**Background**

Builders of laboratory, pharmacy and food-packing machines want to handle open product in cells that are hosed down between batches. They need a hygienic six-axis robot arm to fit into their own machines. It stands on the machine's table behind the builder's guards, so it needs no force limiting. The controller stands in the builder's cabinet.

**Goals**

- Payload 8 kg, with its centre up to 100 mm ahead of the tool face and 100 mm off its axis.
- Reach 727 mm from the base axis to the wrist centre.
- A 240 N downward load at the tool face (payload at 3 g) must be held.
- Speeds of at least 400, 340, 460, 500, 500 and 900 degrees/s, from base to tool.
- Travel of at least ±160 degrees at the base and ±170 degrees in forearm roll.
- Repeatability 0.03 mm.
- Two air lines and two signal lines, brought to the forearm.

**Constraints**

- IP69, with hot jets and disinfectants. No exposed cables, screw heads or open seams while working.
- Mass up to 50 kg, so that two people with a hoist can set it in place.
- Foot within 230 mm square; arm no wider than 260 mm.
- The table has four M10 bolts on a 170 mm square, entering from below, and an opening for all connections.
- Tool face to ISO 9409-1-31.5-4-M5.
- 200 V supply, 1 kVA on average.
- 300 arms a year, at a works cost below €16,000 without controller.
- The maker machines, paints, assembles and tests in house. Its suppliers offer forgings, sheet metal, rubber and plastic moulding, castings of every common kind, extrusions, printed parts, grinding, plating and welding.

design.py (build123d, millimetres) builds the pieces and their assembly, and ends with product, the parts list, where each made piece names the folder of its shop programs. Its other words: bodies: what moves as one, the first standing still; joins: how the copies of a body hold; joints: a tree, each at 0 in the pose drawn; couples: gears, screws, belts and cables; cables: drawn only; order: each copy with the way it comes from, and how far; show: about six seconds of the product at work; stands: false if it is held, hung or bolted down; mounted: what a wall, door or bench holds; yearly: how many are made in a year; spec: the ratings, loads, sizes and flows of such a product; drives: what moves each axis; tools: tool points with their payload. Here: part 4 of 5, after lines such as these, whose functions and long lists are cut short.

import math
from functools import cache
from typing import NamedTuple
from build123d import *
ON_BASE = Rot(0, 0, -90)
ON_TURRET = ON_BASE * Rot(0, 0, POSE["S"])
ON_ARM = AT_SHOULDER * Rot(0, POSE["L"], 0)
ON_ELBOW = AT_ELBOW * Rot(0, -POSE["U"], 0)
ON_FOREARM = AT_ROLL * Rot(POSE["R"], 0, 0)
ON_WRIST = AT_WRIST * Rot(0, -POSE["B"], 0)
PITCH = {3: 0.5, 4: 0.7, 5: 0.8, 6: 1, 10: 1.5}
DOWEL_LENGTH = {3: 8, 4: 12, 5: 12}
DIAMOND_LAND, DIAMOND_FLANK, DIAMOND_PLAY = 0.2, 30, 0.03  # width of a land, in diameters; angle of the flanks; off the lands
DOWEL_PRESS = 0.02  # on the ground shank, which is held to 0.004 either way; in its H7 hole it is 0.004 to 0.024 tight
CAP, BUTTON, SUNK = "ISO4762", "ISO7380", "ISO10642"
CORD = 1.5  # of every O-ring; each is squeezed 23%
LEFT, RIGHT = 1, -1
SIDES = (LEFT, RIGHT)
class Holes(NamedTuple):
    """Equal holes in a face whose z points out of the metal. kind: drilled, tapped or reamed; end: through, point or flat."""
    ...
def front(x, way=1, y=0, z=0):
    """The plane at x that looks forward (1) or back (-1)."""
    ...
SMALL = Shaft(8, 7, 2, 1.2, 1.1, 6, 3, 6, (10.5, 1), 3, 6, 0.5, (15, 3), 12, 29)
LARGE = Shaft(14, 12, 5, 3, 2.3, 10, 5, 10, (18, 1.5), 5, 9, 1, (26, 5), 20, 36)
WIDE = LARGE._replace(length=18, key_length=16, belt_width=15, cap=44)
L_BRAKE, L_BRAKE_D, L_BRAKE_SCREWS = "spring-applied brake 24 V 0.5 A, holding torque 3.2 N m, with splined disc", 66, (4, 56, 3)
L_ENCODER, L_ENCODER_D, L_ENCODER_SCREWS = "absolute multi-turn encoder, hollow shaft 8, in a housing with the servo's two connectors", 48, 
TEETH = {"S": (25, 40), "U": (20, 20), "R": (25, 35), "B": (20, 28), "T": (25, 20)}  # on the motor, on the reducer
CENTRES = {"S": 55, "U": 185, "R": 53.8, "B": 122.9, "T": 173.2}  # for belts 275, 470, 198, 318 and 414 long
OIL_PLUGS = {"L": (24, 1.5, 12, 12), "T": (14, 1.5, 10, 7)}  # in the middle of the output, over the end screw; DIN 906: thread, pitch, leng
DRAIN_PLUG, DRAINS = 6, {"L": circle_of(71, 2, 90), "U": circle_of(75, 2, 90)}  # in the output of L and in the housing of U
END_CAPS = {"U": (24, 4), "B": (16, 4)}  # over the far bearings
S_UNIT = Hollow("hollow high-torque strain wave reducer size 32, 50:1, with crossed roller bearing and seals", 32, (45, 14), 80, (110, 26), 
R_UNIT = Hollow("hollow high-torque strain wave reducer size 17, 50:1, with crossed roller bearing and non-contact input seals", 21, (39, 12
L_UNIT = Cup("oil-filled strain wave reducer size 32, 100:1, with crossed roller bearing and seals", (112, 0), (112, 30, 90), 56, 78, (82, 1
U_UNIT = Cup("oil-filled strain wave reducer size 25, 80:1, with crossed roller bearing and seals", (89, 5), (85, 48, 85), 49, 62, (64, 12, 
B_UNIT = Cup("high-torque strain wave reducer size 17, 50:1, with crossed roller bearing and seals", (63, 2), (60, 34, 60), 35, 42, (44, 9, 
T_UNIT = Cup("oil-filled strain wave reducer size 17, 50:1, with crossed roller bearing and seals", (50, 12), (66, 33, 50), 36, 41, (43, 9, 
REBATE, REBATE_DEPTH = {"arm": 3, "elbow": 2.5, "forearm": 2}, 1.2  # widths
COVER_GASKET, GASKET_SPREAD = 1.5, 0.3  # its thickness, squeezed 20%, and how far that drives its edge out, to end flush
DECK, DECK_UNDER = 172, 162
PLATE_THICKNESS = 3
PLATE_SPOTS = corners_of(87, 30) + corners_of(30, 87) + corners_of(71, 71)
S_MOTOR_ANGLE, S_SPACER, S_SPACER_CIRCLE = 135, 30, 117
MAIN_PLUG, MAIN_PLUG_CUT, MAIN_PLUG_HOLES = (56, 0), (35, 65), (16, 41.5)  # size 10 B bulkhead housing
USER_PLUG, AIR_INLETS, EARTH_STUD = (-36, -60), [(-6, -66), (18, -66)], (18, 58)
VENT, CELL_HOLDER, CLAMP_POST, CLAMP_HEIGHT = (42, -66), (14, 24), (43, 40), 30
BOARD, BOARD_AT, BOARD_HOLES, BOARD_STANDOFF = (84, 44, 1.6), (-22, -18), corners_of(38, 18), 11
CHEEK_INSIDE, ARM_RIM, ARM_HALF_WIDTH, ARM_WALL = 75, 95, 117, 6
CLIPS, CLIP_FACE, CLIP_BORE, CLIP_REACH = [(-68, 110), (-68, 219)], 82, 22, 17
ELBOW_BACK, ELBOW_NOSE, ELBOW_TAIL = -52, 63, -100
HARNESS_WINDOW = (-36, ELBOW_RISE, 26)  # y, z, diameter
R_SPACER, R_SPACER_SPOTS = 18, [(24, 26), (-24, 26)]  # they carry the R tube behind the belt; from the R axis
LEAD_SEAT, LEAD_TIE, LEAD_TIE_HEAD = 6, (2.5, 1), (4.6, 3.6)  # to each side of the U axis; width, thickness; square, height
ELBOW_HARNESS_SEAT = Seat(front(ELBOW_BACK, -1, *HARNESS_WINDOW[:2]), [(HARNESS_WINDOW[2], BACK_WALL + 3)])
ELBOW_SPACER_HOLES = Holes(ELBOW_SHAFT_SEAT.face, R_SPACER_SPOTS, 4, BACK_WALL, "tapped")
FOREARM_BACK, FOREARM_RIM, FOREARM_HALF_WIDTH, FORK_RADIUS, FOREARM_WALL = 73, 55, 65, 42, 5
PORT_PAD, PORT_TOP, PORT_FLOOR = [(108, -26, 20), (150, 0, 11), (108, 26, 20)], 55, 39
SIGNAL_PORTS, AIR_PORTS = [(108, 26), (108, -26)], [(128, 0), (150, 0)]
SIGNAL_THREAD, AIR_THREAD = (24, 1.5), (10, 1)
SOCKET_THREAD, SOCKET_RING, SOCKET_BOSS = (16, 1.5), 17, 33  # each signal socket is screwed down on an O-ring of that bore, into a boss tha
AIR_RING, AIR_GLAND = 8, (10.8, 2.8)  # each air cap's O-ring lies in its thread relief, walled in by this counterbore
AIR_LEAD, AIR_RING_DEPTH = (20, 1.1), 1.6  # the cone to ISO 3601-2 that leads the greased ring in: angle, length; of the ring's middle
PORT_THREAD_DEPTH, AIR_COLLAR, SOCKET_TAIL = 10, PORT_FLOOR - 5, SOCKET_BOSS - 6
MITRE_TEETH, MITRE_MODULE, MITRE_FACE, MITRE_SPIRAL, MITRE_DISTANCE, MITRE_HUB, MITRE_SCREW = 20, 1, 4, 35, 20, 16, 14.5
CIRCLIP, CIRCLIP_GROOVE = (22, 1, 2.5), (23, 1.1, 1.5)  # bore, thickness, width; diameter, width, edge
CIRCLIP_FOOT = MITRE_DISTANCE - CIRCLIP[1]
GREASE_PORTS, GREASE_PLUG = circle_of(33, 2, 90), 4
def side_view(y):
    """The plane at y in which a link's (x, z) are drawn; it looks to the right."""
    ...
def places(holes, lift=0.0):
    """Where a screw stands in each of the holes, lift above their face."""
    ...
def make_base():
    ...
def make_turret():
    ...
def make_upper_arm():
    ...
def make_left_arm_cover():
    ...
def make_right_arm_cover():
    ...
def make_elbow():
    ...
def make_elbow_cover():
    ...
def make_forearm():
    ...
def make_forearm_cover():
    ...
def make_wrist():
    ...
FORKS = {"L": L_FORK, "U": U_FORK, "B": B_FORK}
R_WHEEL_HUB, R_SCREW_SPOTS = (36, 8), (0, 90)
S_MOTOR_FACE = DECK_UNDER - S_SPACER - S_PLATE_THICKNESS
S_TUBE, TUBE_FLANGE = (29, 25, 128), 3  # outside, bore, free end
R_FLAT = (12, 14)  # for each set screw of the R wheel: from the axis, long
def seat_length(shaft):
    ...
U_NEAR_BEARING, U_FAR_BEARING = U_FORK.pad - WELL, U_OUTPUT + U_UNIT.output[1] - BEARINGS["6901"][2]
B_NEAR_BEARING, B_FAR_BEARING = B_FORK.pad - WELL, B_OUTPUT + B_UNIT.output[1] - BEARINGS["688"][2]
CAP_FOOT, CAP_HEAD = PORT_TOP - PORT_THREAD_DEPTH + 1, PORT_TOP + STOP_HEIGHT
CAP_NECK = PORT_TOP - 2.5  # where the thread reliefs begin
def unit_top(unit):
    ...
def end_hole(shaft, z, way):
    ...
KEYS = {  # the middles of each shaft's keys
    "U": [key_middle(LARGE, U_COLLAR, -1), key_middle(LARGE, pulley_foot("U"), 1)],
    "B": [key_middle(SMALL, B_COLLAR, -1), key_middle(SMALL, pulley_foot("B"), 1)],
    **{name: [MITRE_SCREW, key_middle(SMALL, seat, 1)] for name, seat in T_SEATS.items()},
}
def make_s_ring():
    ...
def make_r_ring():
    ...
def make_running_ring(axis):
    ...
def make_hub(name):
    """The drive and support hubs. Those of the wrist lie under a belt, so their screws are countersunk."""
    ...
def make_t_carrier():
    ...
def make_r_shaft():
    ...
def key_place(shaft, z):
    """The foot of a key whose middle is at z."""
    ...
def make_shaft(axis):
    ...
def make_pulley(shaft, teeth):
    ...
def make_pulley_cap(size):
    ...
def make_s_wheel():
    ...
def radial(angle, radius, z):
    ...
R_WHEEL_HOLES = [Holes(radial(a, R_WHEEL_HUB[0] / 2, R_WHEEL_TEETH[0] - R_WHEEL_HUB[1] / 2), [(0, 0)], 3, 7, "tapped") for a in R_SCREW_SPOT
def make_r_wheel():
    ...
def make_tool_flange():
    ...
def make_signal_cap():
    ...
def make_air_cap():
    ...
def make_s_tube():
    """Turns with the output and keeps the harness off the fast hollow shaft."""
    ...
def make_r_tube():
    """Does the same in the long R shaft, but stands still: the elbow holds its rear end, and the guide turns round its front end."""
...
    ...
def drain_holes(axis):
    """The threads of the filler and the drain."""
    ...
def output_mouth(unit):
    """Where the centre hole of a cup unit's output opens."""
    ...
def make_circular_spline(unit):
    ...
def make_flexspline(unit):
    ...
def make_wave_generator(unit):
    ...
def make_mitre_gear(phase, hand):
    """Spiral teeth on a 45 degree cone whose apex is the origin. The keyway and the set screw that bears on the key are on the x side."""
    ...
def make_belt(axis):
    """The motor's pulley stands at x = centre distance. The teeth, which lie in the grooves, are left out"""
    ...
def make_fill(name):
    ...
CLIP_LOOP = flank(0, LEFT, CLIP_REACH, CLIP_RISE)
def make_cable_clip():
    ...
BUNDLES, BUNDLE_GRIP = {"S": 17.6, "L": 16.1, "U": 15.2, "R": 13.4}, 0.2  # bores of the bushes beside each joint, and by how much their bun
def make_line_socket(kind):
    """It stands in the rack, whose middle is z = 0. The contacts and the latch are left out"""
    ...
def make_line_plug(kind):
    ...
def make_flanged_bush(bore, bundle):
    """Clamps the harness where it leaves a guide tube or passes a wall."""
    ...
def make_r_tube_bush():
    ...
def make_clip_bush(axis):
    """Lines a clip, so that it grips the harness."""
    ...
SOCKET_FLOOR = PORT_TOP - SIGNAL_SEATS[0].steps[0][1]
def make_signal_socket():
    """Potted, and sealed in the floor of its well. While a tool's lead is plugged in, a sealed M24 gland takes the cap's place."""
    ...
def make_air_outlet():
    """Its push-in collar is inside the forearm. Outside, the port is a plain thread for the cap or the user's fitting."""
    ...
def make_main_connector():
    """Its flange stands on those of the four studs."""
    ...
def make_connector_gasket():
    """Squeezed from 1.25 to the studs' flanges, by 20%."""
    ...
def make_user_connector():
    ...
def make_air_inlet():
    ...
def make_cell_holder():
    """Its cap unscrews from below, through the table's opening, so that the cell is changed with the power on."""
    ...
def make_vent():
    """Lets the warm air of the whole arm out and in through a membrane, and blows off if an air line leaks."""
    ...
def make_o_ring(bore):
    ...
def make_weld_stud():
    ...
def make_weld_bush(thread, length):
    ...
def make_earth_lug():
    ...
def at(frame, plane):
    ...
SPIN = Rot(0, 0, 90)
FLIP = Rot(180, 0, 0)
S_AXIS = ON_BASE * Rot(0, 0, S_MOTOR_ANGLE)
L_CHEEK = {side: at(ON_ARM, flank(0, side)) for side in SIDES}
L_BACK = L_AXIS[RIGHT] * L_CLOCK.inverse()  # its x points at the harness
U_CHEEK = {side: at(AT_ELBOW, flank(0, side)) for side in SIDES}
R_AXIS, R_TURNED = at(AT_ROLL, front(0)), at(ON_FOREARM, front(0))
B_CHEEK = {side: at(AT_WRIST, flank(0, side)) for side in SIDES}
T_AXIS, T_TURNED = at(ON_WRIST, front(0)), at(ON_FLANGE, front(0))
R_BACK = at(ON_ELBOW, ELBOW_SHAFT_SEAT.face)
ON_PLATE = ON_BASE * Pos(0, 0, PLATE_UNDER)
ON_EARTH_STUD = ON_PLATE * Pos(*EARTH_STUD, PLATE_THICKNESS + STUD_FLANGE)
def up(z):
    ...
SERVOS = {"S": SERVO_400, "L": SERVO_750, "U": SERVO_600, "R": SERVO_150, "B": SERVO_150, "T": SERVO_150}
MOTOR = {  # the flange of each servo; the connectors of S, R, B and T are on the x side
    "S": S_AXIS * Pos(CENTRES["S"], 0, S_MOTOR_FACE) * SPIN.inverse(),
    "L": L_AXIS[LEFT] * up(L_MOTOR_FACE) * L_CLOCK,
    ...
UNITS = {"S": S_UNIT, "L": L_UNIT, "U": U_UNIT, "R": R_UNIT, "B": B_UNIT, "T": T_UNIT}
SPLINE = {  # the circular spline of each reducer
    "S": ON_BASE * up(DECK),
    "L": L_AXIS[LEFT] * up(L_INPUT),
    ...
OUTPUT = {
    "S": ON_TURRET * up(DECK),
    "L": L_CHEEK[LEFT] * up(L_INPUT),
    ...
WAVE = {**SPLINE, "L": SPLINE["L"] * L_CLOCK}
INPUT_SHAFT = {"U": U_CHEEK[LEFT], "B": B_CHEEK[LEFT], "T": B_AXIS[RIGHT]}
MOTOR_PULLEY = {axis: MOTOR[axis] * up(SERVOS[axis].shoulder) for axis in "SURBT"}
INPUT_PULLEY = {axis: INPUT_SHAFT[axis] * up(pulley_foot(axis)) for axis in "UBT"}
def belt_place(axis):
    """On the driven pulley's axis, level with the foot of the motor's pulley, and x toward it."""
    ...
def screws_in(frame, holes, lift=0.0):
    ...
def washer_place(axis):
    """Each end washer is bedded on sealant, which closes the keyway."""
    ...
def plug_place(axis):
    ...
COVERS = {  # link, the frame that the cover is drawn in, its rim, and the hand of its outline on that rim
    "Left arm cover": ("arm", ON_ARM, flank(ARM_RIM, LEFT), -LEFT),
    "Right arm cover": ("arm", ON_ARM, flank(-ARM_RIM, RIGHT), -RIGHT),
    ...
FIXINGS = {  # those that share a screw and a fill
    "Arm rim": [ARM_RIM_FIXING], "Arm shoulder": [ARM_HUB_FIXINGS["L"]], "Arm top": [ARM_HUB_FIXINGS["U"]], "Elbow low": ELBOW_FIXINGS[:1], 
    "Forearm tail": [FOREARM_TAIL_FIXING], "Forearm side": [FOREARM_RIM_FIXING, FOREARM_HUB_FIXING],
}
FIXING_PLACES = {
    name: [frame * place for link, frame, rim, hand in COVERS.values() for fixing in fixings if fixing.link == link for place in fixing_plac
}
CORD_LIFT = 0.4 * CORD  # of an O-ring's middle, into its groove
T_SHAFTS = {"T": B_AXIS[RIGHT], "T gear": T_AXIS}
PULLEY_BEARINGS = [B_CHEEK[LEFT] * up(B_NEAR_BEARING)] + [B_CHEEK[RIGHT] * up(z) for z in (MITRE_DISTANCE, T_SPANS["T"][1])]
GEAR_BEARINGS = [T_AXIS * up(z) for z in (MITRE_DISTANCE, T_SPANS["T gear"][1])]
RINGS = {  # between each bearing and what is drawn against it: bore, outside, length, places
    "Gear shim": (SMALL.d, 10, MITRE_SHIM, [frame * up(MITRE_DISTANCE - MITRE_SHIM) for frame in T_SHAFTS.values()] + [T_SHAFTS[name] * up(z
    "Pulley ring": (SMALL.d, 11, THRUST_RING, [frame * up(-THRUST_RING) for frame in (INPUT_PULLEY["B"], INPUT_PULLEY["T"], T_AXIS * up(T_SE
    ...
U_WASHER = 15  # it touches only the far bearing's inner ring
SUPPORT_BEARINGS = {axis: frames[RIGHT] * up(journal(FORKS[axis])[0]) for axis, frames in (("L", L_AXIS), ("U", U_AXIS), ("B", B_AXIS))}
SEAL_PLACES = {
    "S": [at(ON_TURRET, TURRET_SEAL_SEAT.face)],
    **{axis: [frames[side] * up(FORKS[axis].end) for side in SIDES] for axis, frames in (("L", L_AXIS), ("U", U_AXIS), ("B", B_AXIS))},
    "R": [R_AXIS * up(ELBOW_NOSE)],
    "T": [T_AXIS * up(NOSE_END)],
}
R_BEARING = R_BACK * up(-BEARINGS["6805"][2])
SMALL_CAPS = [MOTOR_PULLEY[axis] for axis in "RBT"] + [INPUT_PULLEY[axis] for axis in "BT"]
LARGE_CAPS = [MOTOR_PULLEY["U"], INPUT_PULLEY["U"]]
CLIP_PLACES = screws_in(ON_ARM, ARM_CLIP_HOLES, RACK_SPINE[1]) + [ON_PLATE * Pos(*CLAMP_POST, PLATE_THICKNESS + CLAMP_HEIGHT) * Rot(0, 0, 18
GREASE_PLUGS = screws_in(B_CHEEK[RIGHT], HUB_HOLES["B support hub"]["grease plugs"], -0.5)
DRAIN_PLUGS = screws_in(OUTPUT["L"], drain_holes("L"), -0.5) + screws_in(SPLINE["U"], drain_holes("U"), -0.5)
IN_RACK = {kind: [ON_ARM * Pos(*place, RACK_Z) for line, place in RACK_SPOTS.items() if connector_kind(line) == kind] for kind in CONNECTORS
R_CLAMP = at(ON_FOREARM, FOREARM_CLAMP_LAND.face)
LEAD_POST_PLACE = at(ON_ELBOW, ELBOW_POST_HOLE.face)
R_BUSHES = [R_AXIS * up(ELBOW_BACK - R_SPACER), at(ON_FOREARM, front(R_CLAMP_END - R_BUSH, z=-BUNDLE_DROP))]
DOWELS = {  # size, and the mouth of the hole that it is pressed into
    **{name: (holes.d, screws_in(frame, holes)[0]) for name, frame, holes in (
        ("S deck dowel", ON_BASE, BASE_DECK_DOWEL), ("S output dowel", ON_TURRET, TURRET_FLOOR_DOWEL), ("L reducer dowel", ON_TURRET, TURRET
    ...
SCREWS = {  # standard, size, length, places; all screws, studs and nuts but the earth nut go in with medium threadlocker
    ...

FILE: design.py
    "Rack screw": (BUTTON, 4, 12, [place * up(2) for place in CLIP_PLACES[:2]]),
    "Clip screw": (BUTTON, 4, 8, [CLIP_PLACES[2] * up(2)]),
    "Board screw": (BUTTON, 3, 6, [ON_PLATE * Pos(*spot, BOARD_STANDOFF + BOARD[2]) for spot in BOARD_POSTS]),
    "Bottom screw": (BUTTON, 4, 10, [ON_PLATE * Pos(*spot) * FLIP for spot in PLATE_SPOTS]),
    **{f"{name} screw": (fixing.standard, fixing.size, fixing.length, FIXING_PLACES[name]) for name, (fixing, *_) in FIXINGS.items()},
}


def screw_set(name):
    standard, d, length, spots = SCREWS[name]
    piece = make_countersunk_screw(length) if standard == SUNK else {CAP: make_cap_screw, BUTTON: make_button_screw}[standard](d, length)
    return [place * piece for place in spots]


def fill_set(name):
    return [place * make_fill(name) for place in FIXING_PLACES[name]]


def ring_set(name):
    return [place * make_distance_ring(name) for place in RINGS[name][3]]


def dowel(name):
    d, mouth = DOWELS[name]
    return mouth * up(-DOWEL_LENGTH[d] / 2) * make_dowel(d)


if __name__ == "__main__":
    forearm_cover, mitre_pitch = make_forearm_cover(), 360 / MITRE_TEETH
    signal_cap, air_cap = make_signal_cap(), make_air_cap()
    assembly = Compound(children=[
        ON_BASE * make_base(),  # Base-1
        ON_TURRET * make_turret(),  # Turret-1
        ON_ARM * make_upper_arm(),  # Upper arm-1
        ON_ARM * make_left_arm_cover(),  # Left arm cover-1
        ON_ARM * make_right_arm_cover(),  # Right arm cover-1
        ON_ELBOW * make_elbow(),  # Elbow-1
        ON_ELBOW * make_elbow_cover(),  # Elbow cover-1
        ON_FOREARM * make_forearm(),  # Forearm-1
        *[frame * forearm_cover for frame in (ON_FOREARM, ON_FOREARM * FLIP)],  # Forearm cover
        ON_WRIST * make_wrist(),  # Wrist-1
        T_TURNED * make_tool_flange(),  # Tool flange-1

        *[place * make_seal("S") for place in SEAL_PLACES["S"]],  # S seal
        *[place * make_seal("L") for place in SEAL_PLACES["L"]],  # L seal
        *[place * make_seal("U") for place in SEAL_PLACES["U"]],  # U seal
        *[place * make_seal("R") for place in SEAL_PLACES["R"]],  # R seal
        *[place * make_seal("B") for place in SEAL_PLACES["B"]],  # B seal
        *[place * make_seal("T") for place in SEAL_PLACES["T"]],  # T seal
        *[place * make_seal_band("S") for place in SEAL_PLACES["S"]],  # S seal band
        *[place * make_seal_band("L") for place in SEAL_PLACES["L"]],  # L seal band
        *[place * make_seal_band("U") for place in SEAL_PLACES["U"] + SEAL_PLACES["R"]],  # U seal band
        *[place * make_seal_band("B") for place in SEAL_PLACES["B"]],  # B seal band
        *[place * make_seal_band("T") for place in SEAL_PLACES["T"]],  # T seal band
        ON_BASE * make_s_ring(),  # S ring-1
        *[L_CHEEK[side] * make_running_ring("L") for side in SIDES],  # L ring
        *[U_CHEEK[side] * make_running_ring("U") for side in SIDES],  # U ring
        R_TURNED * make_r_ring(),  # R ring-1
        *[B_CHEEK[side] * make_running_ring("B") for side in SIDES],  # B ring
        *[at(ON_ARM, side_view(y)) * make_cover_gasket("arm") for y in (ARM_RIM + COVER_GASKET, -ARM_RIM)],  # Arm gasket
        at(ON_ELBOW, front(ELBOW_BACK - COVER_GASKET)) * make_cover_gasket("elbow"),  # Elbow gasket-1
        *[at(frame, side_view(FOREARM_RIM + COVER_GASKET)) * make_cover_gasket("forearm") for frame in (ON_FOREARM, ON_FOREARM * FLIP)],  # Forearm gasket
        *screw_set("Arm rim screw"),  # Arm rim screw
        *screw_set("Arm shoulder screw"),  # Arm shoulder screw
        *screw_set("Arm top screw"),  # Arm top screw
        *screw_set("Elbow low screw"),  # Elbow low screw
        *screw_set("Elbow top screw"),  # Elbow top screw
        *screw_set("Forearm tail screw"),  # Forearm tail screw
        *screw_set("Forearm side screw"),  # Forearm side screw
        *fill_set("Arm rim"),  # Arm rim fill
        *fill_set("Arm shoulder"),  # Arm shoulder fill
        *fill_set("Arm top"),  # Arm top fill
        *fill_set("Elbow low"),  # Elbow low fill
        *fill_set("Elbow top"),  # Elbow top fill
        *fill_set("Forearm tail"),  # Forearm tail fill
        *fill_set("Forearm side"),  # Forearm side fill

        MOTOR["S"] * make_stator(SERVOS["S"]),  # S motor stator-1
        MOTOR["S"] * make_rotor(SERVOS["S"]),  # S motor rotor-1
        MOTOR["S"] * make_brake(SERVOS["S"]),  # S motor brake-1
        MOTOR["S"] * make_encoder(SERVOS["S"]),  # S motor encoder-1
        SPLINE["S"] * make_circular_spline(S_UNIT),  # S circular spline-1
        OUTPUT["S"] * make_flexspline(S_UNIT),  # S flexspline-1
        WAVE["S"] * make_wave_generator(S_UNIT),  # S wave generator-1
        MOTOR["L"] * make_stator(SERVOS["L"]),  # L motor stator-1
        MOTOR["L"] * make_rotor(SERVOS["L"]),  # L motor rotor-1
        MOTOR["L"] * make_l_brake(),  # L motor brake-1
        MOTOR["L"] * make_l_encoder(),  # L motor encoder-1
        SPLINE["L"] * make_circular_spline(L_UNIT),  # L circular spline-1
        OUTPUT["L"] * make_flexspline(L_UNIT),  # L flexspline-1
        WAVE["L"] * make_wave_generator(L_UNIT),  # L wave generator-1
        MOTOR["U"] * make_stator(SERVOS["U"]),  # U motor stator-1
        MOTOR["U"] * make_rotor(SERVOS["U"]),  # U motor rotor-1
        MOTOR["U"] * make_brake(SERVOS["U"]),  # U motor brake-1
        MOTOR["U"] * make_encoder(SERVOS["U"]),  # U motor encoder-1
        SPLINE["U"] * make_circular_spline(U_UNIT),  # U circular spline-1
        OUTPUT["U"] * make_flexspline(U_UNIT),  # U flexspline-1
        WAVE["U"] * make_wave_generator(U_UNIT),  # U wave generator-1
        MOTOR["R"] * make_stator(SERVOS["R"]),  # R motor stator-1
        MOTOR["R"] * make_rotor(SERVOS["R"]),  # R motor rotor-1
        MOTOR["R"] * make_brake(SERVOS["R"]),  # R motor brake-1
        MOTOR["R"] * make_encoder(SERVOS["R"]),  # R motor encoder-1
        SPLINE["R"] * make_circular_spline(R_UNIT),  # R circular spline-1
        OUTPUT["R"] * make_flexspline(R_UNIT),  # R flexspline-1
        WAVE["R"] * make_wave_generator(R_UNIT),  # R wave generator-1
        MOTOR["B"] * make_stator(SERVOS["B"]),  # B motor stator-1
        MOTOR["B"] * make_rotor(SERVOS["B"]),  # B motor rotor-1
        MOTOR["B"] * make_brake(SERVOS["B"]),  # B motor brake-1
        MOTOR["B"] * make_encoder(SERVOS["B"]),  # B motor encoder-1
        SPLINE["B"] * make_circular_spline(B_UNIT),  # B circular spline-1
        OUTPUT["B"] * make_flexspline(B_UNIT),  # B flexspline-1
        WAVE["B"] * make_wave_generator(B_UNIT),  # B wave generator-1
        MOTOR["T"] * make_stator(SERVOS["T"]),  # T motor stator-1
        MOTOR["T"] * make_rotor(SERVOS["T"]),  # T motor rotor-1
        MOTOR["T"] * make_brake(SERVOS["T"]),  # T motor brake-1
        MOTOR["T"] * make_encoder(SERVOS["T"]),  # T motor encoder-1
        SPLINE["T"] * make_circular_spline(T_UNIT),  # T circular spline-1
        OUTPUT["T"] * make_flexspline(T_UNIT),  # T flexspline-1
        WAVE["T"] * make_wave_generator(T_UNIT),  # T wave generator-1
        plug_place("L") * make_oil_plug("L"),  # Large oil plug-1
        plug_place("T") * make_oil_plug("T"),  # Small oil plug-1
        *[place * make_set_screw(DRAIN_PLUG, DRAIN_PLUG) for place in DRAIN_PLUGS],  # Drain plug
        OUTPUT["U"] * up(output_mouth(U_UNIT)) * make_end_cap("U"),  # U end cap-1
        OUTPUT["B"] * up(output_mouth(B_UNIT)) * make_end_cap("B"),  # End cap-1
        *[place * make_set_screw(GREASE_PLUG, GREASE_PLUG) for place in GREASE_PLUGS],  # Grease plug

        L_CHEEK[LEFT] * make_hub("L drive hub"),  # L drive hub-1
        L_CHEEK[RIGHT] * make_hub("L support hub"),  # L support hub-1
        U_CHEEK[LEFT] * make_hub("U drive hub"),  # U drive hub-1
        U_CHEEK[RIGHT] * make_hub("U support hub"),  # U support hub-1
        B_CHEEK[LEFT] * make_hub("B drive hub"),  # B drive hub-1
        B_CHEEK[RIGHT] * make_hub("B support hub"),  # B support hub-1
        T_AXIS * make_t_carrier(),  # T carrier-1
        INPUT_SHAFT["U"] * make_shaft("U"),  # U shaft-1
        R_AXIS * make_r_shaft(),  # R shaft-1
        INPUT_SHAFT["B"] * make_shaft("B"),  # B shaft-1
        T_SHAFTS["T"] * make_shaft("T"),  # T shaft-1
        T_SHAFTS["T gear"] * make_shaft("T gear"),  # T gear shaft-1
        T_SHAFTS["T"] * make_mitre_gear(mitre_pitch / 2, 1),  # Driving mitre gear-1
        T_SHAFTS["T gear"] * make_mitre_gear(0, -1),  # Driven mitre gear-1
        *ring_set("Gear shim"),  # Gear shim
        B_CHEEK[RIGHT] * up(CIRCLIP_FOOT) * make_circlip(),  # Circlip-1
        *[at(frame, key_place(SMALL, MITRE_SCREW)) * up(SMALL.key + 3) * make_set_screw(3, 3) for frame in T_SHAFTS.values()],  # Gear set screw
        *[at(INPUT_SHAFT["U"], key_place(LARGE, z)) * make_key(LARGE) for z in KEYS["U"]],  # Large key
        *[at(frame, key_place(SMALL, z)) * make_key(SMALL) for name, frame in {"B": INPUT_SHAFT["B"], **T_SHAFTS}.items() for z in KEYS[name]],  # Small key
        *ring_set("Pulley ring"),  # Pulley ring
        *ring_set("Generator ring"),  # Generator ring
        *ring_set("U pulley ring"),  # U pulley ring
        *ring_set("U generator ring"),  # U generator ring
        ON_TURRET * make_s_tube(),  # S tube-1
        L_BACK * make_l_tube(),  # L tube-1
        R_AXIS * make_r_tube(),  # R tube-1

        R_BACK * up(R_SPACER) * make_r_tube_flange(),  # R tube flange-1
        *[place * FLIP * make_spacer(4, R_SPACER) for place in screws_in(ON_ELBOW, ELBOW_SPACER_HOLES)],  # R spacer
        R_TURNED * make_r_guide(),  # R guide-1
        R_CLAMP * make_bundle_clamp(),  # R clamp-1
        LEAD_POST_PLACE * make_lead_post(),  # Lead post-1
        LEAD_POST_PLACE * make_lead_tie(),  # Cable tie-1

        SUPPORT_BEARINGS["L"] * make_bearing_ring("6818", True),  # L bearing outer ring-1
        SUPPORT_BEARINGS["L"] * make_bearing_ring("6818", False),  # L bearing inner ring-1
        SUPPORT_BEARINGS["U"] * make_bearing_ring("6812", True),  # U bearing outer ring-1
        SUPPORT_BEARINGS["U"] * make_bearing_ring("6812", False),  # U bearing inner ring-1
        SUPPORT_BEARINGS["B"] * make_bearing_ring("6808", True),  # B bearing outer ring-1
        SUPPORT_BEARINGS["B"] * make_bearing_ring("6808", False),  # B bearing inner ring-1
        R_BEARING * make_bearing_ring("6805", True),  # R bearing outer ring-1
        R_BEARING * make_bearing_ring("6805", False),  # R bearing inner ring-1
        U_CHEEK[LEFT] * up(U_NEAR_BEARING) * make_bearing_ring("6002", True),  # Input bearing outer ring-1
        U_CHEEK[LEFT] * up(U_NEAR_BEARING) * make_bearing_ring("6002", False),  # Input bearing inner ring-1
        U_CHEEK[LEFT] * up(U_FAR_BEARING) * make_bearing_ring("6901", True),  # Far bearing outer ring-1
        U_CHEEK[LEFT] * up(U_FAR_BEARING) * make_bearing_ring("6901", False),  # Far bearing inner ring-1
        *[place * make_bearing_ring("608", True) for place in PULLEY_BEARINGS],  # Pulley bearing outer ring
        *[place * make_bearing_ring("608", False) for place in PULLEY_BEARINGS],  # Pulley bearing inner ring
        *[place * make_bearing_ring("698", True) for place in GEAR_BEARINGS],  # Gear bearing outer ring
        *[place * make_bearing_ring("698", False) for place in GEAR_BEARINGS],  # Gear bearing inner ring
        B_CHEEK[LEFT] * up(B_FAR_BEARING) * make_bearing_ring("688", True),  # Small bearing outer ring-1
        B_CHEEK[LEFT] * up(B_FAR_BEARING) * make_bearing_ring("688", False),  # Small bearing inner ring-1

        S_AXIS * up(S_MOTOR_FACE) * make_s_motor_plate(),  # S motor plate-1
        MOTOR["U"] * SPIN * make_u_motor_plate(),  # U motor plate-1
        *[MOTOR[axis] * make_wrist_motor_plate() for axis in "RBT"],  # Wrist motor plate
        *[S_AXIS * Pos(*spot, DECK_UNDER) * make_spacer(5, S_SPACER) for spot in S_SPACER_SPOTS],  # Spacer
        MOTOR_PULLEY["S"] * make_pulley(WIDE, TEETH["S"][0]),  # Pulley 5M 25-1
        *[place * make_pulley(LARGE, TEETH["U"][0]) for place in LARGE_CAPS],  # Pulley 5M 20
        *[place * make_pulley(SMALL, TEETH["B"][0]) for place in (MOTOR_PULLEY["B"], INPUT_PULLEY["T"])],  # Pulley 3M 20
        *[MOTOR_PULLEY[axis] * make_pulley(SMALL, TEETH[axis][0]) for axis in "RT"],  # Pulley 3M 25
        INPUT_PULLEY["B"] * make_pulley(SMALL, TEETH["B"][1]),  # Pulley 3M 28-1
        ON_BASE * make_s_wheel(),  # S wheel-1
        R_BACK * make_r_wheel(),  # R wheel-1
        MOTOR_PULLEY["S"] * make_pulley_cap("Wide"),  # Wide pulley cap-1
        *[place * make_pulley_cap("Large") for place in LARGE_CAPS],  # Large pulley cap
        *[place * make_pulley_cap("Small") for place in SMALL_CAPS],  # Small pulley cap
        belt_place("S") * make_belt("S"),  # S belt-1
        belt_place("U") * make_belt("U"),  # U belt-1
        belt_place("R") * make_belt("R"),  # R belt-1
        belt_place("B") * make_belt("B"),  # B belt-1
        belt_place("T") * make_belt("T"),  # T belt-1
        washer_place("L") * make_end_washer(LARGE),  # Large end washer-1
        washer_place("U") * make_end_washer(LARGE, U_WASHER),  # U end washer-1
        *[washer_place(axis) * make_end_washer(SMALL) for axis in "BT"],  # Small end washer

        *screw_set("S deck screw"),  # S deck screw
        *screw_set("S output screw"),  # S output screw
        *screw_set("S wheel screw"),  # S wheel screw
        *screw_set("S tube screw"),  # S tube screw
        *screw_set("S motor screw"),  # S motor screw
        *screw_set("S plate screw"),  # S plate screw
        *screw_set("L reducer screw"),  # L reducer screw
        *screw_set("L output screw"),  # L output screw
        *screw_set("L motor screw"),  # L motor screw
        *screw_set("L brake screw"),  # L brake screw
        *screw_set("L encoder screw"),  # L encoder screw
        *screw_set("L tube screw"),  # L tube screw
        *screw_set("L hub screw"),  # L hub screw
        *screw_set("U reducer screw"),  # U reducer screw
        *screw_set("U output screw"),  # U output screw
        *screw_set("U motor screw"),  # U motor screw
        *screw_set("U plate screw"),  # U plate screw
        *screw_set("U hub screw"),  # U hub screw
        *screw_set("R deck screw"),  # R deck screw
        *screw_set("R output screw"),  # R output screw
        *screw_set("R shaft screw"),  # R shaft screw
        *screw_set("R tube screw"),  # R tube screw
        *screw_set("R flange screw"),  # R flange screw
        *screw_set("R clamp screw"),  # R clamp screw
        *screw_set("Lead post screw"),  # Lead post screw
        *screw_set("Wrist motor screw"),  # Wrist motor screw
        *screw_set("Wrist plate screw"),  # Wrist plate screw
        *screw_set("B reducer screw"),  # B reducer screw
        *screw_set("B output screw"),  # B output screw
        *screw_set("B hub screw"),  # B hub screw
        *screw_set("T reducer screw"),  # T reducer screw
        *screw_set("Flange screw"),  # Flange screw
        *screw_set("Large cap screw"),  # Large cap screw
        *screw_set("Wide cap screw"),  # Wide cap screw
        *screw_set("Small cap screw"),  # Small cap screw
        *screw_set("Large end screw"),  # Large end screw
        *screw_set("Small end screw"),  # Small end screw
        *screw_set("Rack screw"),  # Rack screw
        *screw_set("Clip screw"),  # Clip screw
        *screw_set("Board screw"),  # Board screw
        *screw_set("Bottom screw"),  # Bottom screw
        *[at(R_BACK, holes.face) * up(5 + R_FLAT[0] - R_WHEEL_HUB[0] / 2) * make_set_screw(3, 5) for holes in R_WHEEL_HOLES],  # Wheel set screw
        dowel("S deck dowel"),  # S deck dowel-1
        dowel("S output dowel"),  # S output dowel-1
        dowel("L reducer dowel"),  # L reducer dowel-1
        dowel("L output dowel"),  # L output dowel-1
        dowel("L hub dowel"),  # L hub dowel-1
        dowel("U reducer dowel"),  # U reducer dowel-1
        dowel("U output dowel"),  # U output dowel-1
        dowel("U hub dowel"),  # U hub dowel-1
        dowel("R deck dowel"),  # R deck dowel-1
        dowel("R output dowel"),  # R output dowel-1
        dowel("B reducer dowel"),  # B reducer dowel-1
        dowel("B output dowel"),  # B output dowel-1
        dowel("B hub dowel"),  # B hub dowel-1

        *[place * make_cable_clip() for place in CLIP_PLACES],  # Cable clip
        at(CLIP_PLACES[0], CLIP_LOOP) * make_clip_bush("L"),  # L clip bush-1
        at(CLIP_PLACES[1], CLIP_LOOP) * make_clip_bush("U"),  # U clip bush-1
        at(CLIP_PLACES[2], CLIP_LOOP) * make_clip_bush("S"),  # S clip bush-1
        ON_ARM * make_plug_rack(),  # Plug rack-1
        *[place * make_line_socket("power") for place in IN_RACK["power"]],  # Power socket
        *[place * make_line_plug("power") for place in IN_RACK["power"]],  # Power plug
        *[place * make_line_socket("data") for place in IN_RACK["data"]],  # Data socket
        *[place * make_line_plug("data") for place in IN_RACK["data"]],  # Data plug
        *[place * make_line_socket("air") for place in IN_RACK["air"]],  # Air socket
        *[place * make_line_plug("air") for place in IN_RACK["air"]],  # Air plug
        ON_TURRET * up(DECK + unit_top(S_UNIT) + TUBE_FLANGE) * make_flanged_bush(S_TUBE[1], BUNDLES["S"]),  # S tube bush-1
        at(ON_ELBOW, ELBOW_HARNESS_SEAT.face) * make_flanged_bush(HARNESS_WINDOW[2], BUNDLES["R"]),  # Elbow bush-1
        *[place * make_r_tube_bush() for place in R_BUSHES],  # R tube bush
        *[ON_FOREARM * Pos(*spot, SOCKET_FLOOR) * make_signal_socket() for spot in SIGNAL_PORTS],  # Signal socket
        *[ON_FOREARM * Pos(*spot, SOCKET_FLOOR + CORD_LIFT) * make_o_ring(SOCKET_RING) for spot in SIGNAL_PORTS],  # Socket O-ring
        *[ON_FOREARM * Pos(*spot) * make_air_outlet() for spot in AIR_PORTS],  # Air outlet
        *[ON_FOREARM * Pos(*spot) * signal_cap for spot in SIGNAL_PORTS],  # Signal cap
        *[ON_FOREARM * Pos(*spot) * air_cap for spot in AIR_PORTS],  # Air cap
        *[ON_FOREARM * Pos(*spot, PORT_TOP) * make_signal_cap_washer() for spot in SIGNAL_PORTS],  # Signal cap washer
        *[ON_FOREARM * Pos(*spot, PORT_TOP) * make_air_cap_washer() for spot in AIR_PORTS],  # Air cap washer
        *[ON_FOREARM * Pos(*spot, PORT_TOP - AIR_RING_DEPTH) * make_o_ring(AIR_RING) for spot in AIR_PORTS],  # Air cap O-ring

        ON_PLATE * make_connector_plate(),  # Connector plate-1
        ON_PLATE * up(PLATE_THICKNESS) * make_plate_gasket(),  # Plate gasket-1
        ON_PLATE * Pos(*MAIN_PLUG) * make_main_connector(),  # Main connector-1
        ON_PLATE * Pos(*MAIN_PLUG) * make_connector_gasket(),  # Connector gasket-1
        *[ON_PLATE * Pos(*spot) * FLIP * make_weld_stud() for spot in MAIN_PLUG_STUDS],  # Housing stud
        *[ON_PLATE * Pos(*spot) * FLIP * up(STUD_FLANGE + MAIN_FLANGE[3]) * make_nut(4, 7, 3.2) for spot in MAIN_PLUG_STUDS],  # Housing nut
        *[ON_PLATE * Pos(*spot, -CORD_LIFT) * make_o_ring(USER_RING) for spot in LARGE_FITTINGS],  # Connector O-ring
        *[ON_PLATE * Pos(*spot, -CORD_LIFT) * make_o_ring(INLET_RING) for spot in SMALL_FITTINGS],  # Inlet O-ring
        ON_PLATE * Pos(*USER_PLUG) * make_user_connector(),  # User connector-1
        ON_PLATE * Pos(*CELL_HOLDER) * make_cell_holder(),  # Cell holder-1
        *[ON_PLATE * Pos(*spot, PLATE_THICKNESS) * make_nut(USER_THREAD[0], 30, 10) for spot in LARGE_FITTINGS],  # Connector nut
        *[ON_PLATE * Pos(*spot) * make_air_inlet() for spot in AIR_INLETS],  # Air inlet
        ON_PLATE * Pos(*VENT) * make_vent(),  # Vent-1
        *[ON_PLATE * Pos(*spot, PLATE_THICKNESS) * make_nut(INLET_THREAD[0], 18, 6) for spot in SMALL_FITTINGS],  # Inlet nut
        ON_EARTH_STUD * up(-STUD_FLANGE) * make_weld_stud(),  # Earth stud-1
        ON_EARTH_STUD * sleeve(12, 6, -STUD_FLANGE, 0),  # Earth shim-1
        ON_EARTH_STUD * make_earth_lug(),  # Earth lug-1
        ON_EARTH_STUD * up(LUG) * sleeve(8, 4.3, 0, LOCK_WASHER),  # Earth washer-1
        ON_EARTH_STUD * up(LUG + LOCK_WASHER) * make_nut(4, 7, 3.2),  # Earth nut-1
        *[ON_PLATE * Pos(*spot, PLATE_THICKNESS) * make_weld_bush(3, BOARD_STANDOFF - PLATE_THICKNESS) for spot in BOARD_POSTS],  # Board bush
        ON_PLATE * Pos(*CLAMP_POST, PLATE_THICKNESS) * make_weld_bush(4, CLAMP_HEIGHT),  # Clamp post-1
        ON_PLATE * Pos(*BOARD_AT, BOARD_STANDOFF) * make_battery_board(),  # Battery board-1
    ])


# ================================================================ product


def xyz(vector):
    return [round(v, 4) for v in vector]


def spot(frame, *point):
    return xyz((frame * Pos(*point)).position)


def way(frame, *direction):
    """A direction of a frame, its z if none is given."""
    return [round(v, 6) for v in (frame * Pos(*(direction or (0, 0, 1)))).position - frame.position]


def back(frame):
    return way(frame, 0, 0, -1)


def copies(name, first=None, count=1):
    """All screws of a set, or count copies of a piece from the first on."""
    if first is None:
        first, count = 1, len(SCREWS[name][3])
    return [f"{name}-{k}" for k in range(first, first + count)]


# ---------------------------------------------------------------- pieces

WHITE, BLUE, POLISHED, BLACKENED = "#f4f5f4 paint", "#1565c0 plastic", "stainless steel", "blackened steel"


def made(material, finish, *names):
    return {name: {"folder": name.lower().replace(" ", "_"), "material": material, "finish": finish} for name in names}


def bought(name, finish, material, grams, *threads):
    return {"bought": name, "finish": finish, "material": material, "grams": grams, "threads": [thread for group in threads for thread in group]}


def threads_of(holes):
    return [{"male": False, "d": holes.d, "pitch": PITCH[holes.d], "from": spot(place, 0, 0, 0), "to": spot(place, 0, 0, -holes.depth)} for place in places(holes)] if holes else []


def thread(male, size, z0, z1, at=(0, 0)):
    return [{"male": male, "d": size[0], "pitch": size[1], "from": [*at, z0], "to": [*at, z1]}]


PIECES = {
    **made("aluminium A356", WHITE, "Base", "Turret", "Upper arm", "Left arm cover", "Right arm cover", "Elbow", "Elbow cover", "Forearm", "Forearm cover", "Wrist"),
    **made("stainless steel 316", POLISHED, "Tool flange", "Signal cap", "Air cap", "Connector plate", "R tube", "R tube flange", *(f"{axis} ring" for axis in "SLURB")),
    **made("stainless steel 316", POLISHED, *(f"{axis} seal band" for axis in BANDS)),
    **made("rubber FKM", BLUE, *(f"{axis} seal" for axis in "SLURB")),
    **made("rubber FKM", "black rubber", "T seal"),
    **made("silicone", BLUE, "Signal cap washer", "Air cap washer"),
    **made("silicone", "#f0f0f0 plastic", *(f"{link.title()} gasket" for link in REBATE)),  # food grade, 50 Shore A
    # Soft closed-cell silicone foam, 25 kPa as squeezed, with an adhesive back
    **made("foam", "#f0f0f0 plastic", "Plate gasket"),
    **made("alloy steel 42CrMo4", BLACKENED, *(f"{axis} {kind} hub" for axis in "LUB" for kind in ("drive", "support")), "T carrier", "T gear shaft", *(f"{axis} shaft" for axis in "URBT")),
    **made("aluminium 6061-T6", "aluminium", "Pulley 5M 20", "Pulley 5M 25", "Pulley 3M 20", "Pulley 3M 25", "Pulley 3M 28", "S wheel", "R wheel"),
    **made("aluminium 6061-T6", "aluminium", "Wide pulley cap", "Large pulley cap", "Small pulley cap"),
    **made("mild steel S235", "zinc steel", "S motor plate", "U motor plate", "Wrist motor plate"),
    **made("PA12", "#e8e8e0 plastic", "S tube", "L tube", "R guide", "R clamp", "Lead post", "Plug rack"),
    **made("FR4", "green plastic", "Battery board"),
    **{name: {"bought": f"{standard} M{d}x{length}" + " 12.9" * (standard == CAP)} for name, (standard, d, length, _) in SCREWS.items()},
    **{
        name: bought(f"diamond dowel pin {d} x {DOWEL_LENGTH[d]}, hardened and ground, shank {d + DOWEL_PRESS:g}, head {d - DIAMOND_PLAY:g}", "steel", "steel", round(d**2 * DOWEL_LENGTH[d] / 200, 1))
        for name, (d, _) in DOWELS.items()
    },
    **{f"{name} fill": bought("white food-grade silicone sealant", WHITE, "silicone", 0.3 if fixing.size == 4 else 0.1) for name, (fixing, *_) in FIXINGS.items()},
    **{
        name: bought(f"screw plug DIN 906 M{d} x {pitch}, sealant coated", "zinc steel", "steel", grams, thread(True, (d, pitch), 0, -length))
        for name, (d, pitch, length, _), grams in (("Large oil plug", OIL_PLUGS["L"], 35), ("Small oil plug", OIL_PLUGS["T"], 9))
    },
    **{name: bought("sealing end cap VK {} x {}".format(*END_CAPS[axis]), "black rubber", "rubber NBR", grams) for name, axis, grams in (("U end cap", "U", 2), ("End cap", "B", 1))},
    "Drain plug": {"bought": f"ISO4026 M{DRAIN_PLUG}x{DRAIN_PLUG}"},  # set in with thread sealant
    "Grease plug": {"bought": f"ISO4026 M{GREASE_PLUG}x{GREASE_PLUG}"},
    **{
        name: bought(f"ground distance ring {bore} x {outside} x {length}" + ", in steps of 0.05" * (name == "Gear shim"), "steel", "steel", round((outside**2 - bore**2) * length / 162, 1))
        for name, (bore, outside, length, _) in RINGS.items()
    },
    "Circlip": {**bought(f"circlip DIN 472 {CIRCLIP[0]} x {CIRCLIP[1]}", BLACKENED, "spring steel", 1.1), "flexible": True},
    "Gear set screw": {"bought": "ISO4026 M3x3"},
    "Wheel set screw": {"bought": "ISO4026 M3x5"},
    "Connector nut": {"bought": "ISO4035 M20x1.5"},
    "Inlet nut": {"bought": "ISO4035 M12x1"},
    "Earth nut": {"bought": "ISO4032 M4"},
    "Housing nut": {"bought": "ISO4032 M4"},
    **{name: bought(f"weld stud ISO 13918 PT M4 x {STUD_LENGTH}", POLISHED, "stainless steel 304", 1, thread(True, (4, 0.7), STUD_FLANGE, STUD_LENGTH)) for name in ("Earth stud", "Housing stud")},
    "Board bush": bought("weld bush ISO 13918 IT M3, 5 x 8", POLISHED, "stainless steel 304", 1, thread(False, (3, 0.5), BOARD_STANDOFF - PLATE_THICKNESS, BOARD_STANDOFF - PLATE_THICKNESS - 6)),
    "Clamp post": bought(f"weld bush ISO 13918 IT M4, 6 x {CLAMP_HEIGHT}", POLISHED, "stainless steel 304", 6, thread(False, (4, 0.7), CLAMP_HEIGHT, CLAMP_HEIGHT - 8)),
    "Earth shim": bought("shim ring DIN 988 6 x 12 x 1", POLISHED, "stainless steel 304", 0.7),
    "Earth washer": bought("serrated lock washer DIN 6798 A 4.3", POLISHED, "stainless steel 304", 0.2),
    "Connector gasket": bought("flange gasket for a size 10 B housing", "black rubber", "rubber NBR", 2),
    "Connector O-ring": {"bought": f"ORING {USER_RING}x{CORD}"},
    "Inlet O-ring": {"bought": f"ORING {INLET_RING}x{CORD}"},
    "Socket O-ring": {"bought": f"ORING {SOCKET_RING}x{CORD}"},
    "Air cap O-ring": {"bought": f"ORING {AIR_RING}x{CORD}"},
    **{
        name: bought(f"hexagon spacer M{d} x {length}, male and female", "zinc steel", "steel", grams, thread(True, (d, PITCH[d]), 0, 8), thread(False, (d, PITCH[d]), -length, 10 - length))
        for name, d, length, grams in (("Spacer", 5, S_SPACER, 12), ("R spacer", 4, R_SPACER, 6))
    },
    "Large key": bought("parallel key DIN 6885 A 5 x 5 x 10", "steel", "steel", 2),
    "Small key": bought("parallel key DIN 6885 A 2 x 2 x 6", "steel", "steel", 0.2),
    "Large end washer": bought("shaft end washer 5.3 x 18 x 1.5", "zinc steel", "steel", 3),
    "U end washer": bought(f"shaft end washer 5.3 x {U_WASHER} x 1.5", "zinc steel", "steel", 2),
    "Small end washer": bought("shaft end washer 3.3 x 10.5 x 1", "zinc steel", "steel", 0.6),
    "Cable clip": bought("harness P-clip 22", "black plastic", "PA6", 2),
    "Cable tie": bought(f"cable tie 100 x {LEAD_TIE[0]}, heat stabilised, outside serrated, 80 N", "black plastic", "PA6", 0.2),
    # The metal shells of the in-line connectors carry the screens. Power, data and air each have connectors of their own.
    "Power socket": bought("keyed push-pull cable socket D12, screened, 7 crimp poles, 250 V 7 A", "nickel", "brass", 12),
    "Power plug": bought("keyed push-pull cable plug D12, screened, 7 crimp poles, 250 V 7 A", "nickel", "brass", 10),
    "Data socket": bought("keyed push-pull cable socket D9, screened, 9 crimp poles, 50 V 2 A", "nickel", "brass", 7),
    "Data plug": bought("keyed push-pull cable plug D9, screened, 9 crimp poles, 50 V 2 A", "nickel", "brass", 6),
    "Air socket": bought("miniature quick coupling socket D9 for 4 mm tube, 10 bar", "nickel", "brass", 6),
    "Air plug": bought("miniature quick coupling plug D9 for 4 mm tube, 10 bar", "nickel", "brass", 4),
    "Elbow bush": bought("split cable clamp bush 26 x 13.4", "black rubber", "rubber EPDM", 5),
    "S tube bush": bought(f"split cable clamp bush 25 x {BUNDLES['S']}", "black rubber", "rubber EPDM", 4),
    **{f"{axis} clip bush": bought(f"split cable clamp bush {CLIP_BORE} x {BUNDLES[axis]}", "black rubber", "rubber EPDM", 2) for axis in "SLU"},
    "R tube bush": bought("split cable clamp bush 17 x 13.4", "black rubber", "rubber EPDM", 1),
    "Signal socket": bought("M12 panel socket with lead, 8 poles, 30 V 2 A, front mounting M16 x 1.5, IP69", "nickel", "brass", 24, thread(True, SOCKET_THREAD, 0, SOCKET_BOSS - SOCKET_FLOOR)),
    # The barbs of the pressed-in outlets are left out
    "Air outlet": bought("barbed push-in cartridge fitting for 4 mm tube, 10 bar", "nickel", "brass", 2),
    "Air inlet": bought("bulkhead fitting Rc 1/4 to 4 mm tube, 10 bar", "nickel", "brass", 24, thread(True, INLET_THREAD, 0, 13), thread(False, INLET_PORT, -16, -6)),
    "Main connector": bought("rectangular connector size 10 B, modular, 250 V 16 A, bulkhead housing", "grey paint", "aluminium", 210),
    "User connector": bought("round panel connector M20, 17 poles, 30 V 2 A", "nickel", "brass", 55, thread(True, USER_THREAD, 0, 16)),
    "Cell holder": bought("sealed panel cell holder M20 with screw cap and lithium cell ER14335 3.6 V 1.65 Ah", "black plastic", "PA6-GF30", 28, thread(True, USER_THREAD, 0, 16)),
    "Vent": bought("membrane vent M12 x 1 with relief valve, 0.1 bar, IP69", POLISHED, "stainless steel 316", 18, thread(True, INLET_THREAD, 0, 11)),
    "Earth lug": bought("ring terminal M4 for 1.5 mm2", "copper", "copper", 1),
}
PIECES["Forearm"]["threads"] = [t for size, spots in ((SIGNAL_THREAD, SIGNAL_PORTS), (AIR_THREAD, AIR_PORTS)) for place in spots for t in thread(False, size, PORT_TOP, PORT_TOP - PORT_THREAD_DEPTH, place)]
PIECES["Forearm"]["threads"] += [t for place in SIGNAL_PORTS for t in thread(False, SOCKET_THREAD, SOCKET_FLOOR, SOCKET_BOSS, place)]
PIECES["Signal cap"]["threads"] = thread(True, SIGNAL_THREAD, CAP_FOOT, CAP_NECK)
PIECES["Air cap"]["threads"] = thread(True, AIR_THREAD, CAP_FOOT, CAP_NECK)
for name, hand in (("Driving mitre gear", "left"), ("Driven mitre gear", "right")):
    screw_hole = Holes(radial(0, MITRE_HUB / 2, MITRE_SCREW), [(0, 0)], 3, (MITRE_HUB - SMALL.d) / 2)
    PIECES[name] = bought(f"hardened spiral mitre gear, module {MITRE_MODULE}, {MITRE_TEETH} teeth, {hand} hand, bore 8 with keyway", BLACKENED, "steel", 12, threads_of(screw_hole))
for name, size, grams in (("L", "6818", 285), ("U", "6812", 105), ("B", "6808", 33), ("R", "6805", 0), ("Input", "6002", 0), ("Far", "6901", 0), ("Pulley", "608", 0), ("Gear", "698", 0), ("Small", "688", 0)):
    for ring, share in (("outer", 0.65), ("inner", 0.35)):
        PIECES[f"{name} bearing {ring} ring"] = bought(f"ball bearing {size} 2RS", "steel", "bearing steel", round(grams * share)) if grams else {"bought": f"BEARING {size}"}
SERVO_PARTS, UNIT_PARTS = ("stator", "rotor", "brake", "encoder"), ("circular spline", "flexspline", "wave generator")
for axis in "SLURBT":
    servo, unit = SERVOS[axis], UNITS[axis]
    rotor_thread = threads_of(end_hole(servo.shaft, servo.shoulder + seat_length(servo.shaft), 1))
    for part, grams, finish, material in zip(SERVO_PARTS, servo.grams, ("black paint", "steel", "dark grey paint", "black plastic"), ("aluminium", "steel", "steel", "PBT-GF30")):
        PIECES[f"{axis} motor {part}"] = bought({"brake": L_BRAKE, "encoder": L_ENCODER}.get(part, servo.name) if axis == "L" else servo.name, finish, material, grams, rotor_thread * (part == "rotor"))
    for part, grams, holes in zip(UNIT_PARTS, unit.grams, unit_holes(unit)):
        PIECES[f"{axis} {part}"] = bought(unit.name, "steel", "steel", grams, threads_of(holes))
    if axis in OIL_PLUGS:
        PIECES[f"{axis} flexspline"]["threads"] += thread(False, OIL_PLUGS[axis], output_mouth(unit), unit.length - unit.output[1])
    if axis in TEETH:
        pitch = servo.shaft.pitch
        length = pitch * round(2 * CENTRES[axis] / pitch + sum(TEETH[axis]) / 2 + (TEETH[axis][0] - TEETH[axis][1]) ** 2 * pitch / (4 * math.pi**2 * CENTRES[axis]))
        PIECES[f"{axis} belt"] = bought(f"high performance timing belt HTD {length}-{pitch}M-{servo.shaft.belt_width}", "black rubber", "rubber CR", round(length * servo.shaft.belt_width * pitch / 1250))
PIECES["L motor stator"]["threads"] = [t for holes in L_STATOR_HOLES for t in threads_of(holes)]
PIECES["L motor brake"]["threads"] = threads_of(L_BRAKE_THREADS)
PIECES["L flexspline"]["threads"] += threads_of(drain_holes("L"))
PIECES["U circular spline"]["threads"] += threads_of(drain_holes("U"))

# ---------------------------------------------------------------- order of assembly, bodies and joins

BODIES, JOINS = {"base": []}, []


def on(body, *names):
    """Gives these copies to a body. A name without a number is copy 1."""
    names = [name if name.rpartition("-")[2].isdigit() else f"{name}-1" for item in names for name in ([item] if isinstance(item, str) else item)]
    BODIES.setdefault(body, []).extend(names)
    return names


def put(names, direction=None, travel=40):
    return {"put": names} if direction is None else {"put": names, "from": direction, "travel": travel}

def unit_of(name, steps, direction, travel):
    """Built aside, then put in as one."""
    return [{"group": name, "steps": steps}, put([f"@{name}"], direction, travel)]


def pressed(body, names, host, how="press"):
    names = on(body, names)
    JOINS.extend([name, host, how] for name in names)
    return names


def bearing(name, number, outer_body, housing, inner_body, shaft):
    # Only the outer ring is a press fit; the inner one is a push fit with retaining compound
    return pressed(outer_body, f"{name} bearing outer ring-{number}", housing) + pressed(inner_body, f"{name} bearing inner ring-{number}", shaft)


def far_bearing(name, outer_body, housing, inner_body, shaft):
    """Both rings are slip fits, set with retaining compound of medium strength, which cures after the end screw is tight."""
    return pressed(outer_body, f"{name} bearing outer ring", housing, "glue") + pressed(inner_body, f"{name} bearing inner ring", shaft, "glue")


def support_bearing(axis, outer_body, housing, inner_body):
    """Pressed into the barrel. The hub slides in its inner ring."""
    return pressed(outer_body, f"{axis} bearing outer ring", housing) + on(inner_body, f"{axis} bearing inner ring")


def dowel_in(name, body, host, travel=20):
    return put(pressed(body, f"{name} dowel", host), way(DOWELS[f"{name} dowel"][1]), travel)


def servo_of(axis, body):
    return on(body, [f"{axis} motor {part}" for part in SERVO_PARTS if part != "rotor"]) + on(f"{axis} rotor", f"{axis} motor rotor")


def reducer_of(axis, body, output):
    return on(body, f"{axis} circular spline") + on(output, f"{axis} flexspline") + on("L rotor" if axis == "L" else f"{axis} input", f"{axis} wave generator")


def motor_group(axis, body, plate, screws, pulley):
    frame = MOTOR[axis]
    return [put(on(body, plate)), put(servo_of(axis, body), back(frame)), put(on(body, screws), back(frame), 130), put(on(f"{axis} rotor", pulley), way(frame))]


def capped(body, size, number, frame):
    return [put(on(body, f"{size} pulley cap-{number}"), way(frame)), put(on(body, f"{size} cap screw-{number}"), way(frame))]


def end_screw(body, washer, screw, axis):
    return [put(on(body, name), way(WAVE[axis]), 90 if axis == "L" else 40) for name in (washer, screw)]


def wrist_motor(axis, number, body, pulley):
    """The belt goes on slack, and is tensioned before the plate's screws are tightened."""
    steps = motor_group(axis, body, f"Wrist motor plate-{number}", copies("Wrist motor screw", 2 * number - 1, 2), pulley)
    out = way(MOTOR[axis])
    return [*unit_of(f"{axis} motor", steps, out, 130), put(on(body, f"{axis} belt"), out), put(on(body, copies("Wrist plate screw", 4 * number - 3, 4)), out)]


def rings_in(axis, body, cheeks, host):
    """Each running ring goes in between the cheeks and is pressed outward."""
    # Every running ring is pressed in and bedded on sealing compound, which closes the joint and the hub's screw holes under it to water
    return [
        {"put": pressed(body, f"{axis} ring-{k}", host), "path": [[15 * v for v in back(cheeks[side])], [160 * v for v in way(cheeks[side], 1, 0, 0)]]} for k, side in enumerate(SIDES, 1)
    ]


def seals_in(axis, body, host):
    """Each seal comes out of its mould on its band, and the two are pressed in together."""
    steps = []
    for k, place in enumerate(SEAL_PLACES[axis], 1):
        seal, band = f"{axis} seal-{k}", "U seal band-3" if axis == "R" else f"{axis} seal band-{k}"
        JOINS.append([seal, band, "overmould"])
        steps += unit_of(f"{axis} seal unit {k}", [put(on(body, band)), put(pressed(body, seal, host), way(place), 20)], way(place), 40)
    return steps


def hub_screws(axis, body, number, frame):
    count = FORKS[axis].screws[2]
    return put(on(body, copies(f"{axis} hub screw", 1 + count * (number - 1), count)), way(frame))


def sunk_key(body, name, frame, shaft, end=1):
    """A key that lies in a housing's mouth goes in along its shaft, from that end, and then down into its seat."""
    return {"put": on(body, name), "path": [way(frame, shaft.key_depth + 0.1, 0, 0), way(frame, 0, 0, 30 * end)]}


def mitre_shaft(number, body, spin, housing, bearings, numbers, mouth, gear):
    """The housing stands on the anvil. By its mouth go in the bearing that meets its lip, the shaft, a shim and the other bearing, so no force passes the balls."""
    name, frame = list(T_SHAFTS.items())[number - 1]
    shaft, entry = f"{name} shaft-1", mouth(frame)
    return [
        put(on(body, housing)),
        put(bearing(bearings, numbers[0], body, housing, spin, shaft), entry, 60),
        put(on(spin, shaft), entry, 60),
        put(on(spin, f"Gear shim-{number + 2}"), entry),
        put(bearing(bearings, numbers[1], body, housing, spin, shaft), entry),
        *([put(pressed(body, "Circlip", housing, "snap"), entry)] if name == "T" else []),
        put(on(spin, f"Pulley ring-{number + 1}"), way(frame)),
        sunk_key(spin, f"Small key-{2 * number + 2}", frame, SMALL),
        put(on(spin, f"Gear shim-{number}"), back(frame)),
        sunk_key(spin, f"Small key-{2 * number + 1}", frame, SMALL, -1),
        put(on(spin, gear), back(frame)),
        put(on(spin, f"Gear set screw-{number}"), way(frame, 1, 0, 0)),
    ]


def input_cartridge(axis, body, output, bearings, size, rings, pulley, closing):
    """Hub, shaft and reducer are put together on the bench, go in through the left cheek, and are screwed to the barrel through its right end."""
    frame, spin, shaft, hub = INPUT_SHAFT[axis], f"{axis} input", f"{axis} shaft-1", f"{axis} drive hub-1"
    steps = [
        put(on(body, hub)),
        dowel_in(f"{axis} reducer", body, hub),
        put(bearing(bearings[0], 1, body, hub, spin, shaft), back(frame)),
        put(on(spin, shaft), back(frame), 70),
        put(on(spin, f"{size} key-1"), way(frame, 1, 0, 0), 70),
        put(on(spin, rings[0]), way(frame)),
        sunk_key(spin, f"{size} key-2", frame, SERVOS[axis].shaft),
        put(on(spin, pulley), way(frame)),
        put(reducer_of(axis, body, output), back(frame), 60),
        put(on(body, copies(f"{axis} reducer screw")), way(frame)),
        put(on(spin, rings[1]), back(frame), 50),
        put(far_bearing(bearings[1], output, f"{axis} flexspline-1", spin, shaft), back(frame)),
        *closing,
    ]
    return [*unit_of(f"{axis} input cartridge", steps, way(frame), 80), hub_screws(axis, body, 1, frame), put(on(output, copies(f"{axis} output screw")), back(frame), 160)]


def air_cap_on(number):
    """Washer and O-ring go onto the cap first, over a thimble that covers its thread."""
    cap, *rings = (on("forearm", f"{name}-{number}") for name in ("Air cap", "Air cap washer", "Air cap O-ring"))
    return unit_of(f"air cap unit {number}", [put(cap), *(put(ring, back(ON_FOREARM), 20) for ring in rings)], way(ON_FOREARM), 40)


def clip_on(number, axis, body):
    """The clip is closed round its bush, and the two are set down together."""
    clip, place = f"Cable clip-{number}", CLIP_PLACES[number - 1]
    return unit_of(f"clip unit {number}", [put(on(body, clip)), put(pressed(body, f"{axis} clip bush", clip), way(at(place, CLIP_LOOP)), 20)], way(place), 40)


def cover_on(name, body, cover, gasket):
    """The gasket is laid in its rebate, the cover screwed down, and the counterbores filled."""
    link, frame, rim, _ = COVERS[name]
    sisters = [other for other in COVERS if COVERS[other][0] == link]
    counts = {kind: len(FIXING_PLACES[kind]) // len(sisters) for kind, (fixing, *_) in FIXINGS.items() if fixing.link == link}
    screws, fills = ([copy for kind, count in counts.items() for copy in copies(f"{kind} {part}", 1 + count * sisters.index(name), count)] for part in ("screw", "fill"))
    out = at(frame, rim)
    return [
        *unit_of(name.lower(), [put(on(body, cover)), put(on(body, gasket), back(out))], way(out), 70),
        put(on(body, screws), way(out), 70),
        {"put": pressed(body, fills, cover, "glue"), "in_place": "poured"},
    ]


UP, DOWN = [0, 0, 1], [0, 0, -1]
OUT_LEFT, OUT_RIGHT = way(L_CHEEK[LEFT]), way(L_CHEEK[RIGHT])
T_IN_SHAFT = mitre_shaft(1, "forearm", "T pulley shaft", "B support hub-1", "Pulley", (3, 2), back, "Driving mitre gear")
T_OUT_SHAFT = mitre_shaft(2, "wrist", "T input", "T carrier-1", "Gear", (1, 2), way, "Driven mitre gear")

# The harness comes as tested lines, whose in-line connectors go through each opening one after the other, the thick ones first.
# Those of the trunk come up past the L servo before its tube goes on; those of the forearm go back through the R tube and out by the U hub.
# The split bushes then close round the lines. The order leaves the harness out
ORDER = [
    put(on("base", "Base")),
    put(pressed("base", "S ring", "Base-1"), UP),
    dowel_in("S deck", "base", "Base-1", 50),
    *unit_of("turret unit", [
        put(on("turret", "Turret")),
        dowel_in("S output", "turret", "Turret-1", 30),
        dowel_in("L reducer", "turret", "Turret-1", 90),
        *seals_in("S", "turret", "Turret-1"),
        *unit_of("S reducer", [
            put(reducer_of("S", "base", "turret")),
            put(on("S input", "S wheel"), DOWN),
            put(on("S input", copies("S wheel screw")), DOWN),
            put(on("turret", "S tube"), UP, 110),
            put(on("turret", copies("S tube screw")), UP),
            put(pressed("turret", "S tube bush", "S tube-1"), UP),
        ], DOWN, 60),
        put(on("turret", copies("S output screw")), DOWN, 110),
        put(reducer_of("L", "turret", "upper arm"), OUT_LEFT, 100),
        put(on("turret", copies("L reducer screw")), OUT_LEFT, 100),
        put(support_bearing("L", "turret", "Turret-1", "upper arm"), OUT_RIGHT, 70),
        *seals_in("L", "turret", "Turret-1"),
    ], UP, 110),
    put(on("base", copies("S deck screw")), DOWN, 200),
    put(on("base", copies("Spacer", 1, 4)), DOWN, 200),
    *unit_of("S motor", [
        *motor_group("S", "base", "S motor plate", copies("S motor screw"), "Pulley 5M 25"),
        put(on("base", "S belt"), UP),
        *capped("S rotor", "Wide", 1, MOTOR["S"]),
    ], DOWN, 180),
    put(on("base", copies("S plate screw")), DOWN, 170),

    *unit_of("upper arm unit", [
        put(on("upper arm", "Upper arm")), *rings_in("L", "upper arm", L_CHEEK, "Upper arm-1"), *rings_in("U", "upper arm", U_CHEEK, "Upper arm-1"),
        dowel_in("L hub", "upper arm", "Upper arm-1", 30), dowel_in("U hub", "upper arm", "Upper arm-1", 30),
    ], way(ON_ARM), 160),
    put(on("turret", "L motor stator") + on("L rotor", "L motor rotor"), OUT_RIGHT, 170),
    put(on("turret", copies("L motor screw")), OUT_RIGHT, 160),
    put(on("turret", "L tube"), OUT_RIGHT, 100),
    put(on("turret", copies("L tube screw")), OUT_RIGHT, 100),
    *end_screw("L rotor", "Large end washer", "Large end screw-1", "L"),
    put(on("upper arm", "Large oil plug"), OUT_LEFT, 60),
    *unit_of("L drive hub unit", [put(on("upper arm", "L drive hub")), dowel_in("L output", "upper arm", "L drive hub-1")], OUT_LEFT, 50),
    put(on("upper arm", copies("L output screw")), OUT_LEFT, 50),
    hub_screws("L", "upper arm", 1, L_CHEEK[LEFT]),
    put(on("upper arm", copies("Drain plug", 1, 2)), OUT_LEFT, 50),
    put(on("upper arm", "L support hub"), OUT_RIGHT, 80),
    hub_screws("L", "upper arm", 2, L_CHEEK[RIGHT]),
    *(put(on("turret", names), OUT_RIGHT, 100) for names in ("L motor brake", copies("L brake screw"), "L motor encoder", copies("L encoder screw"))),
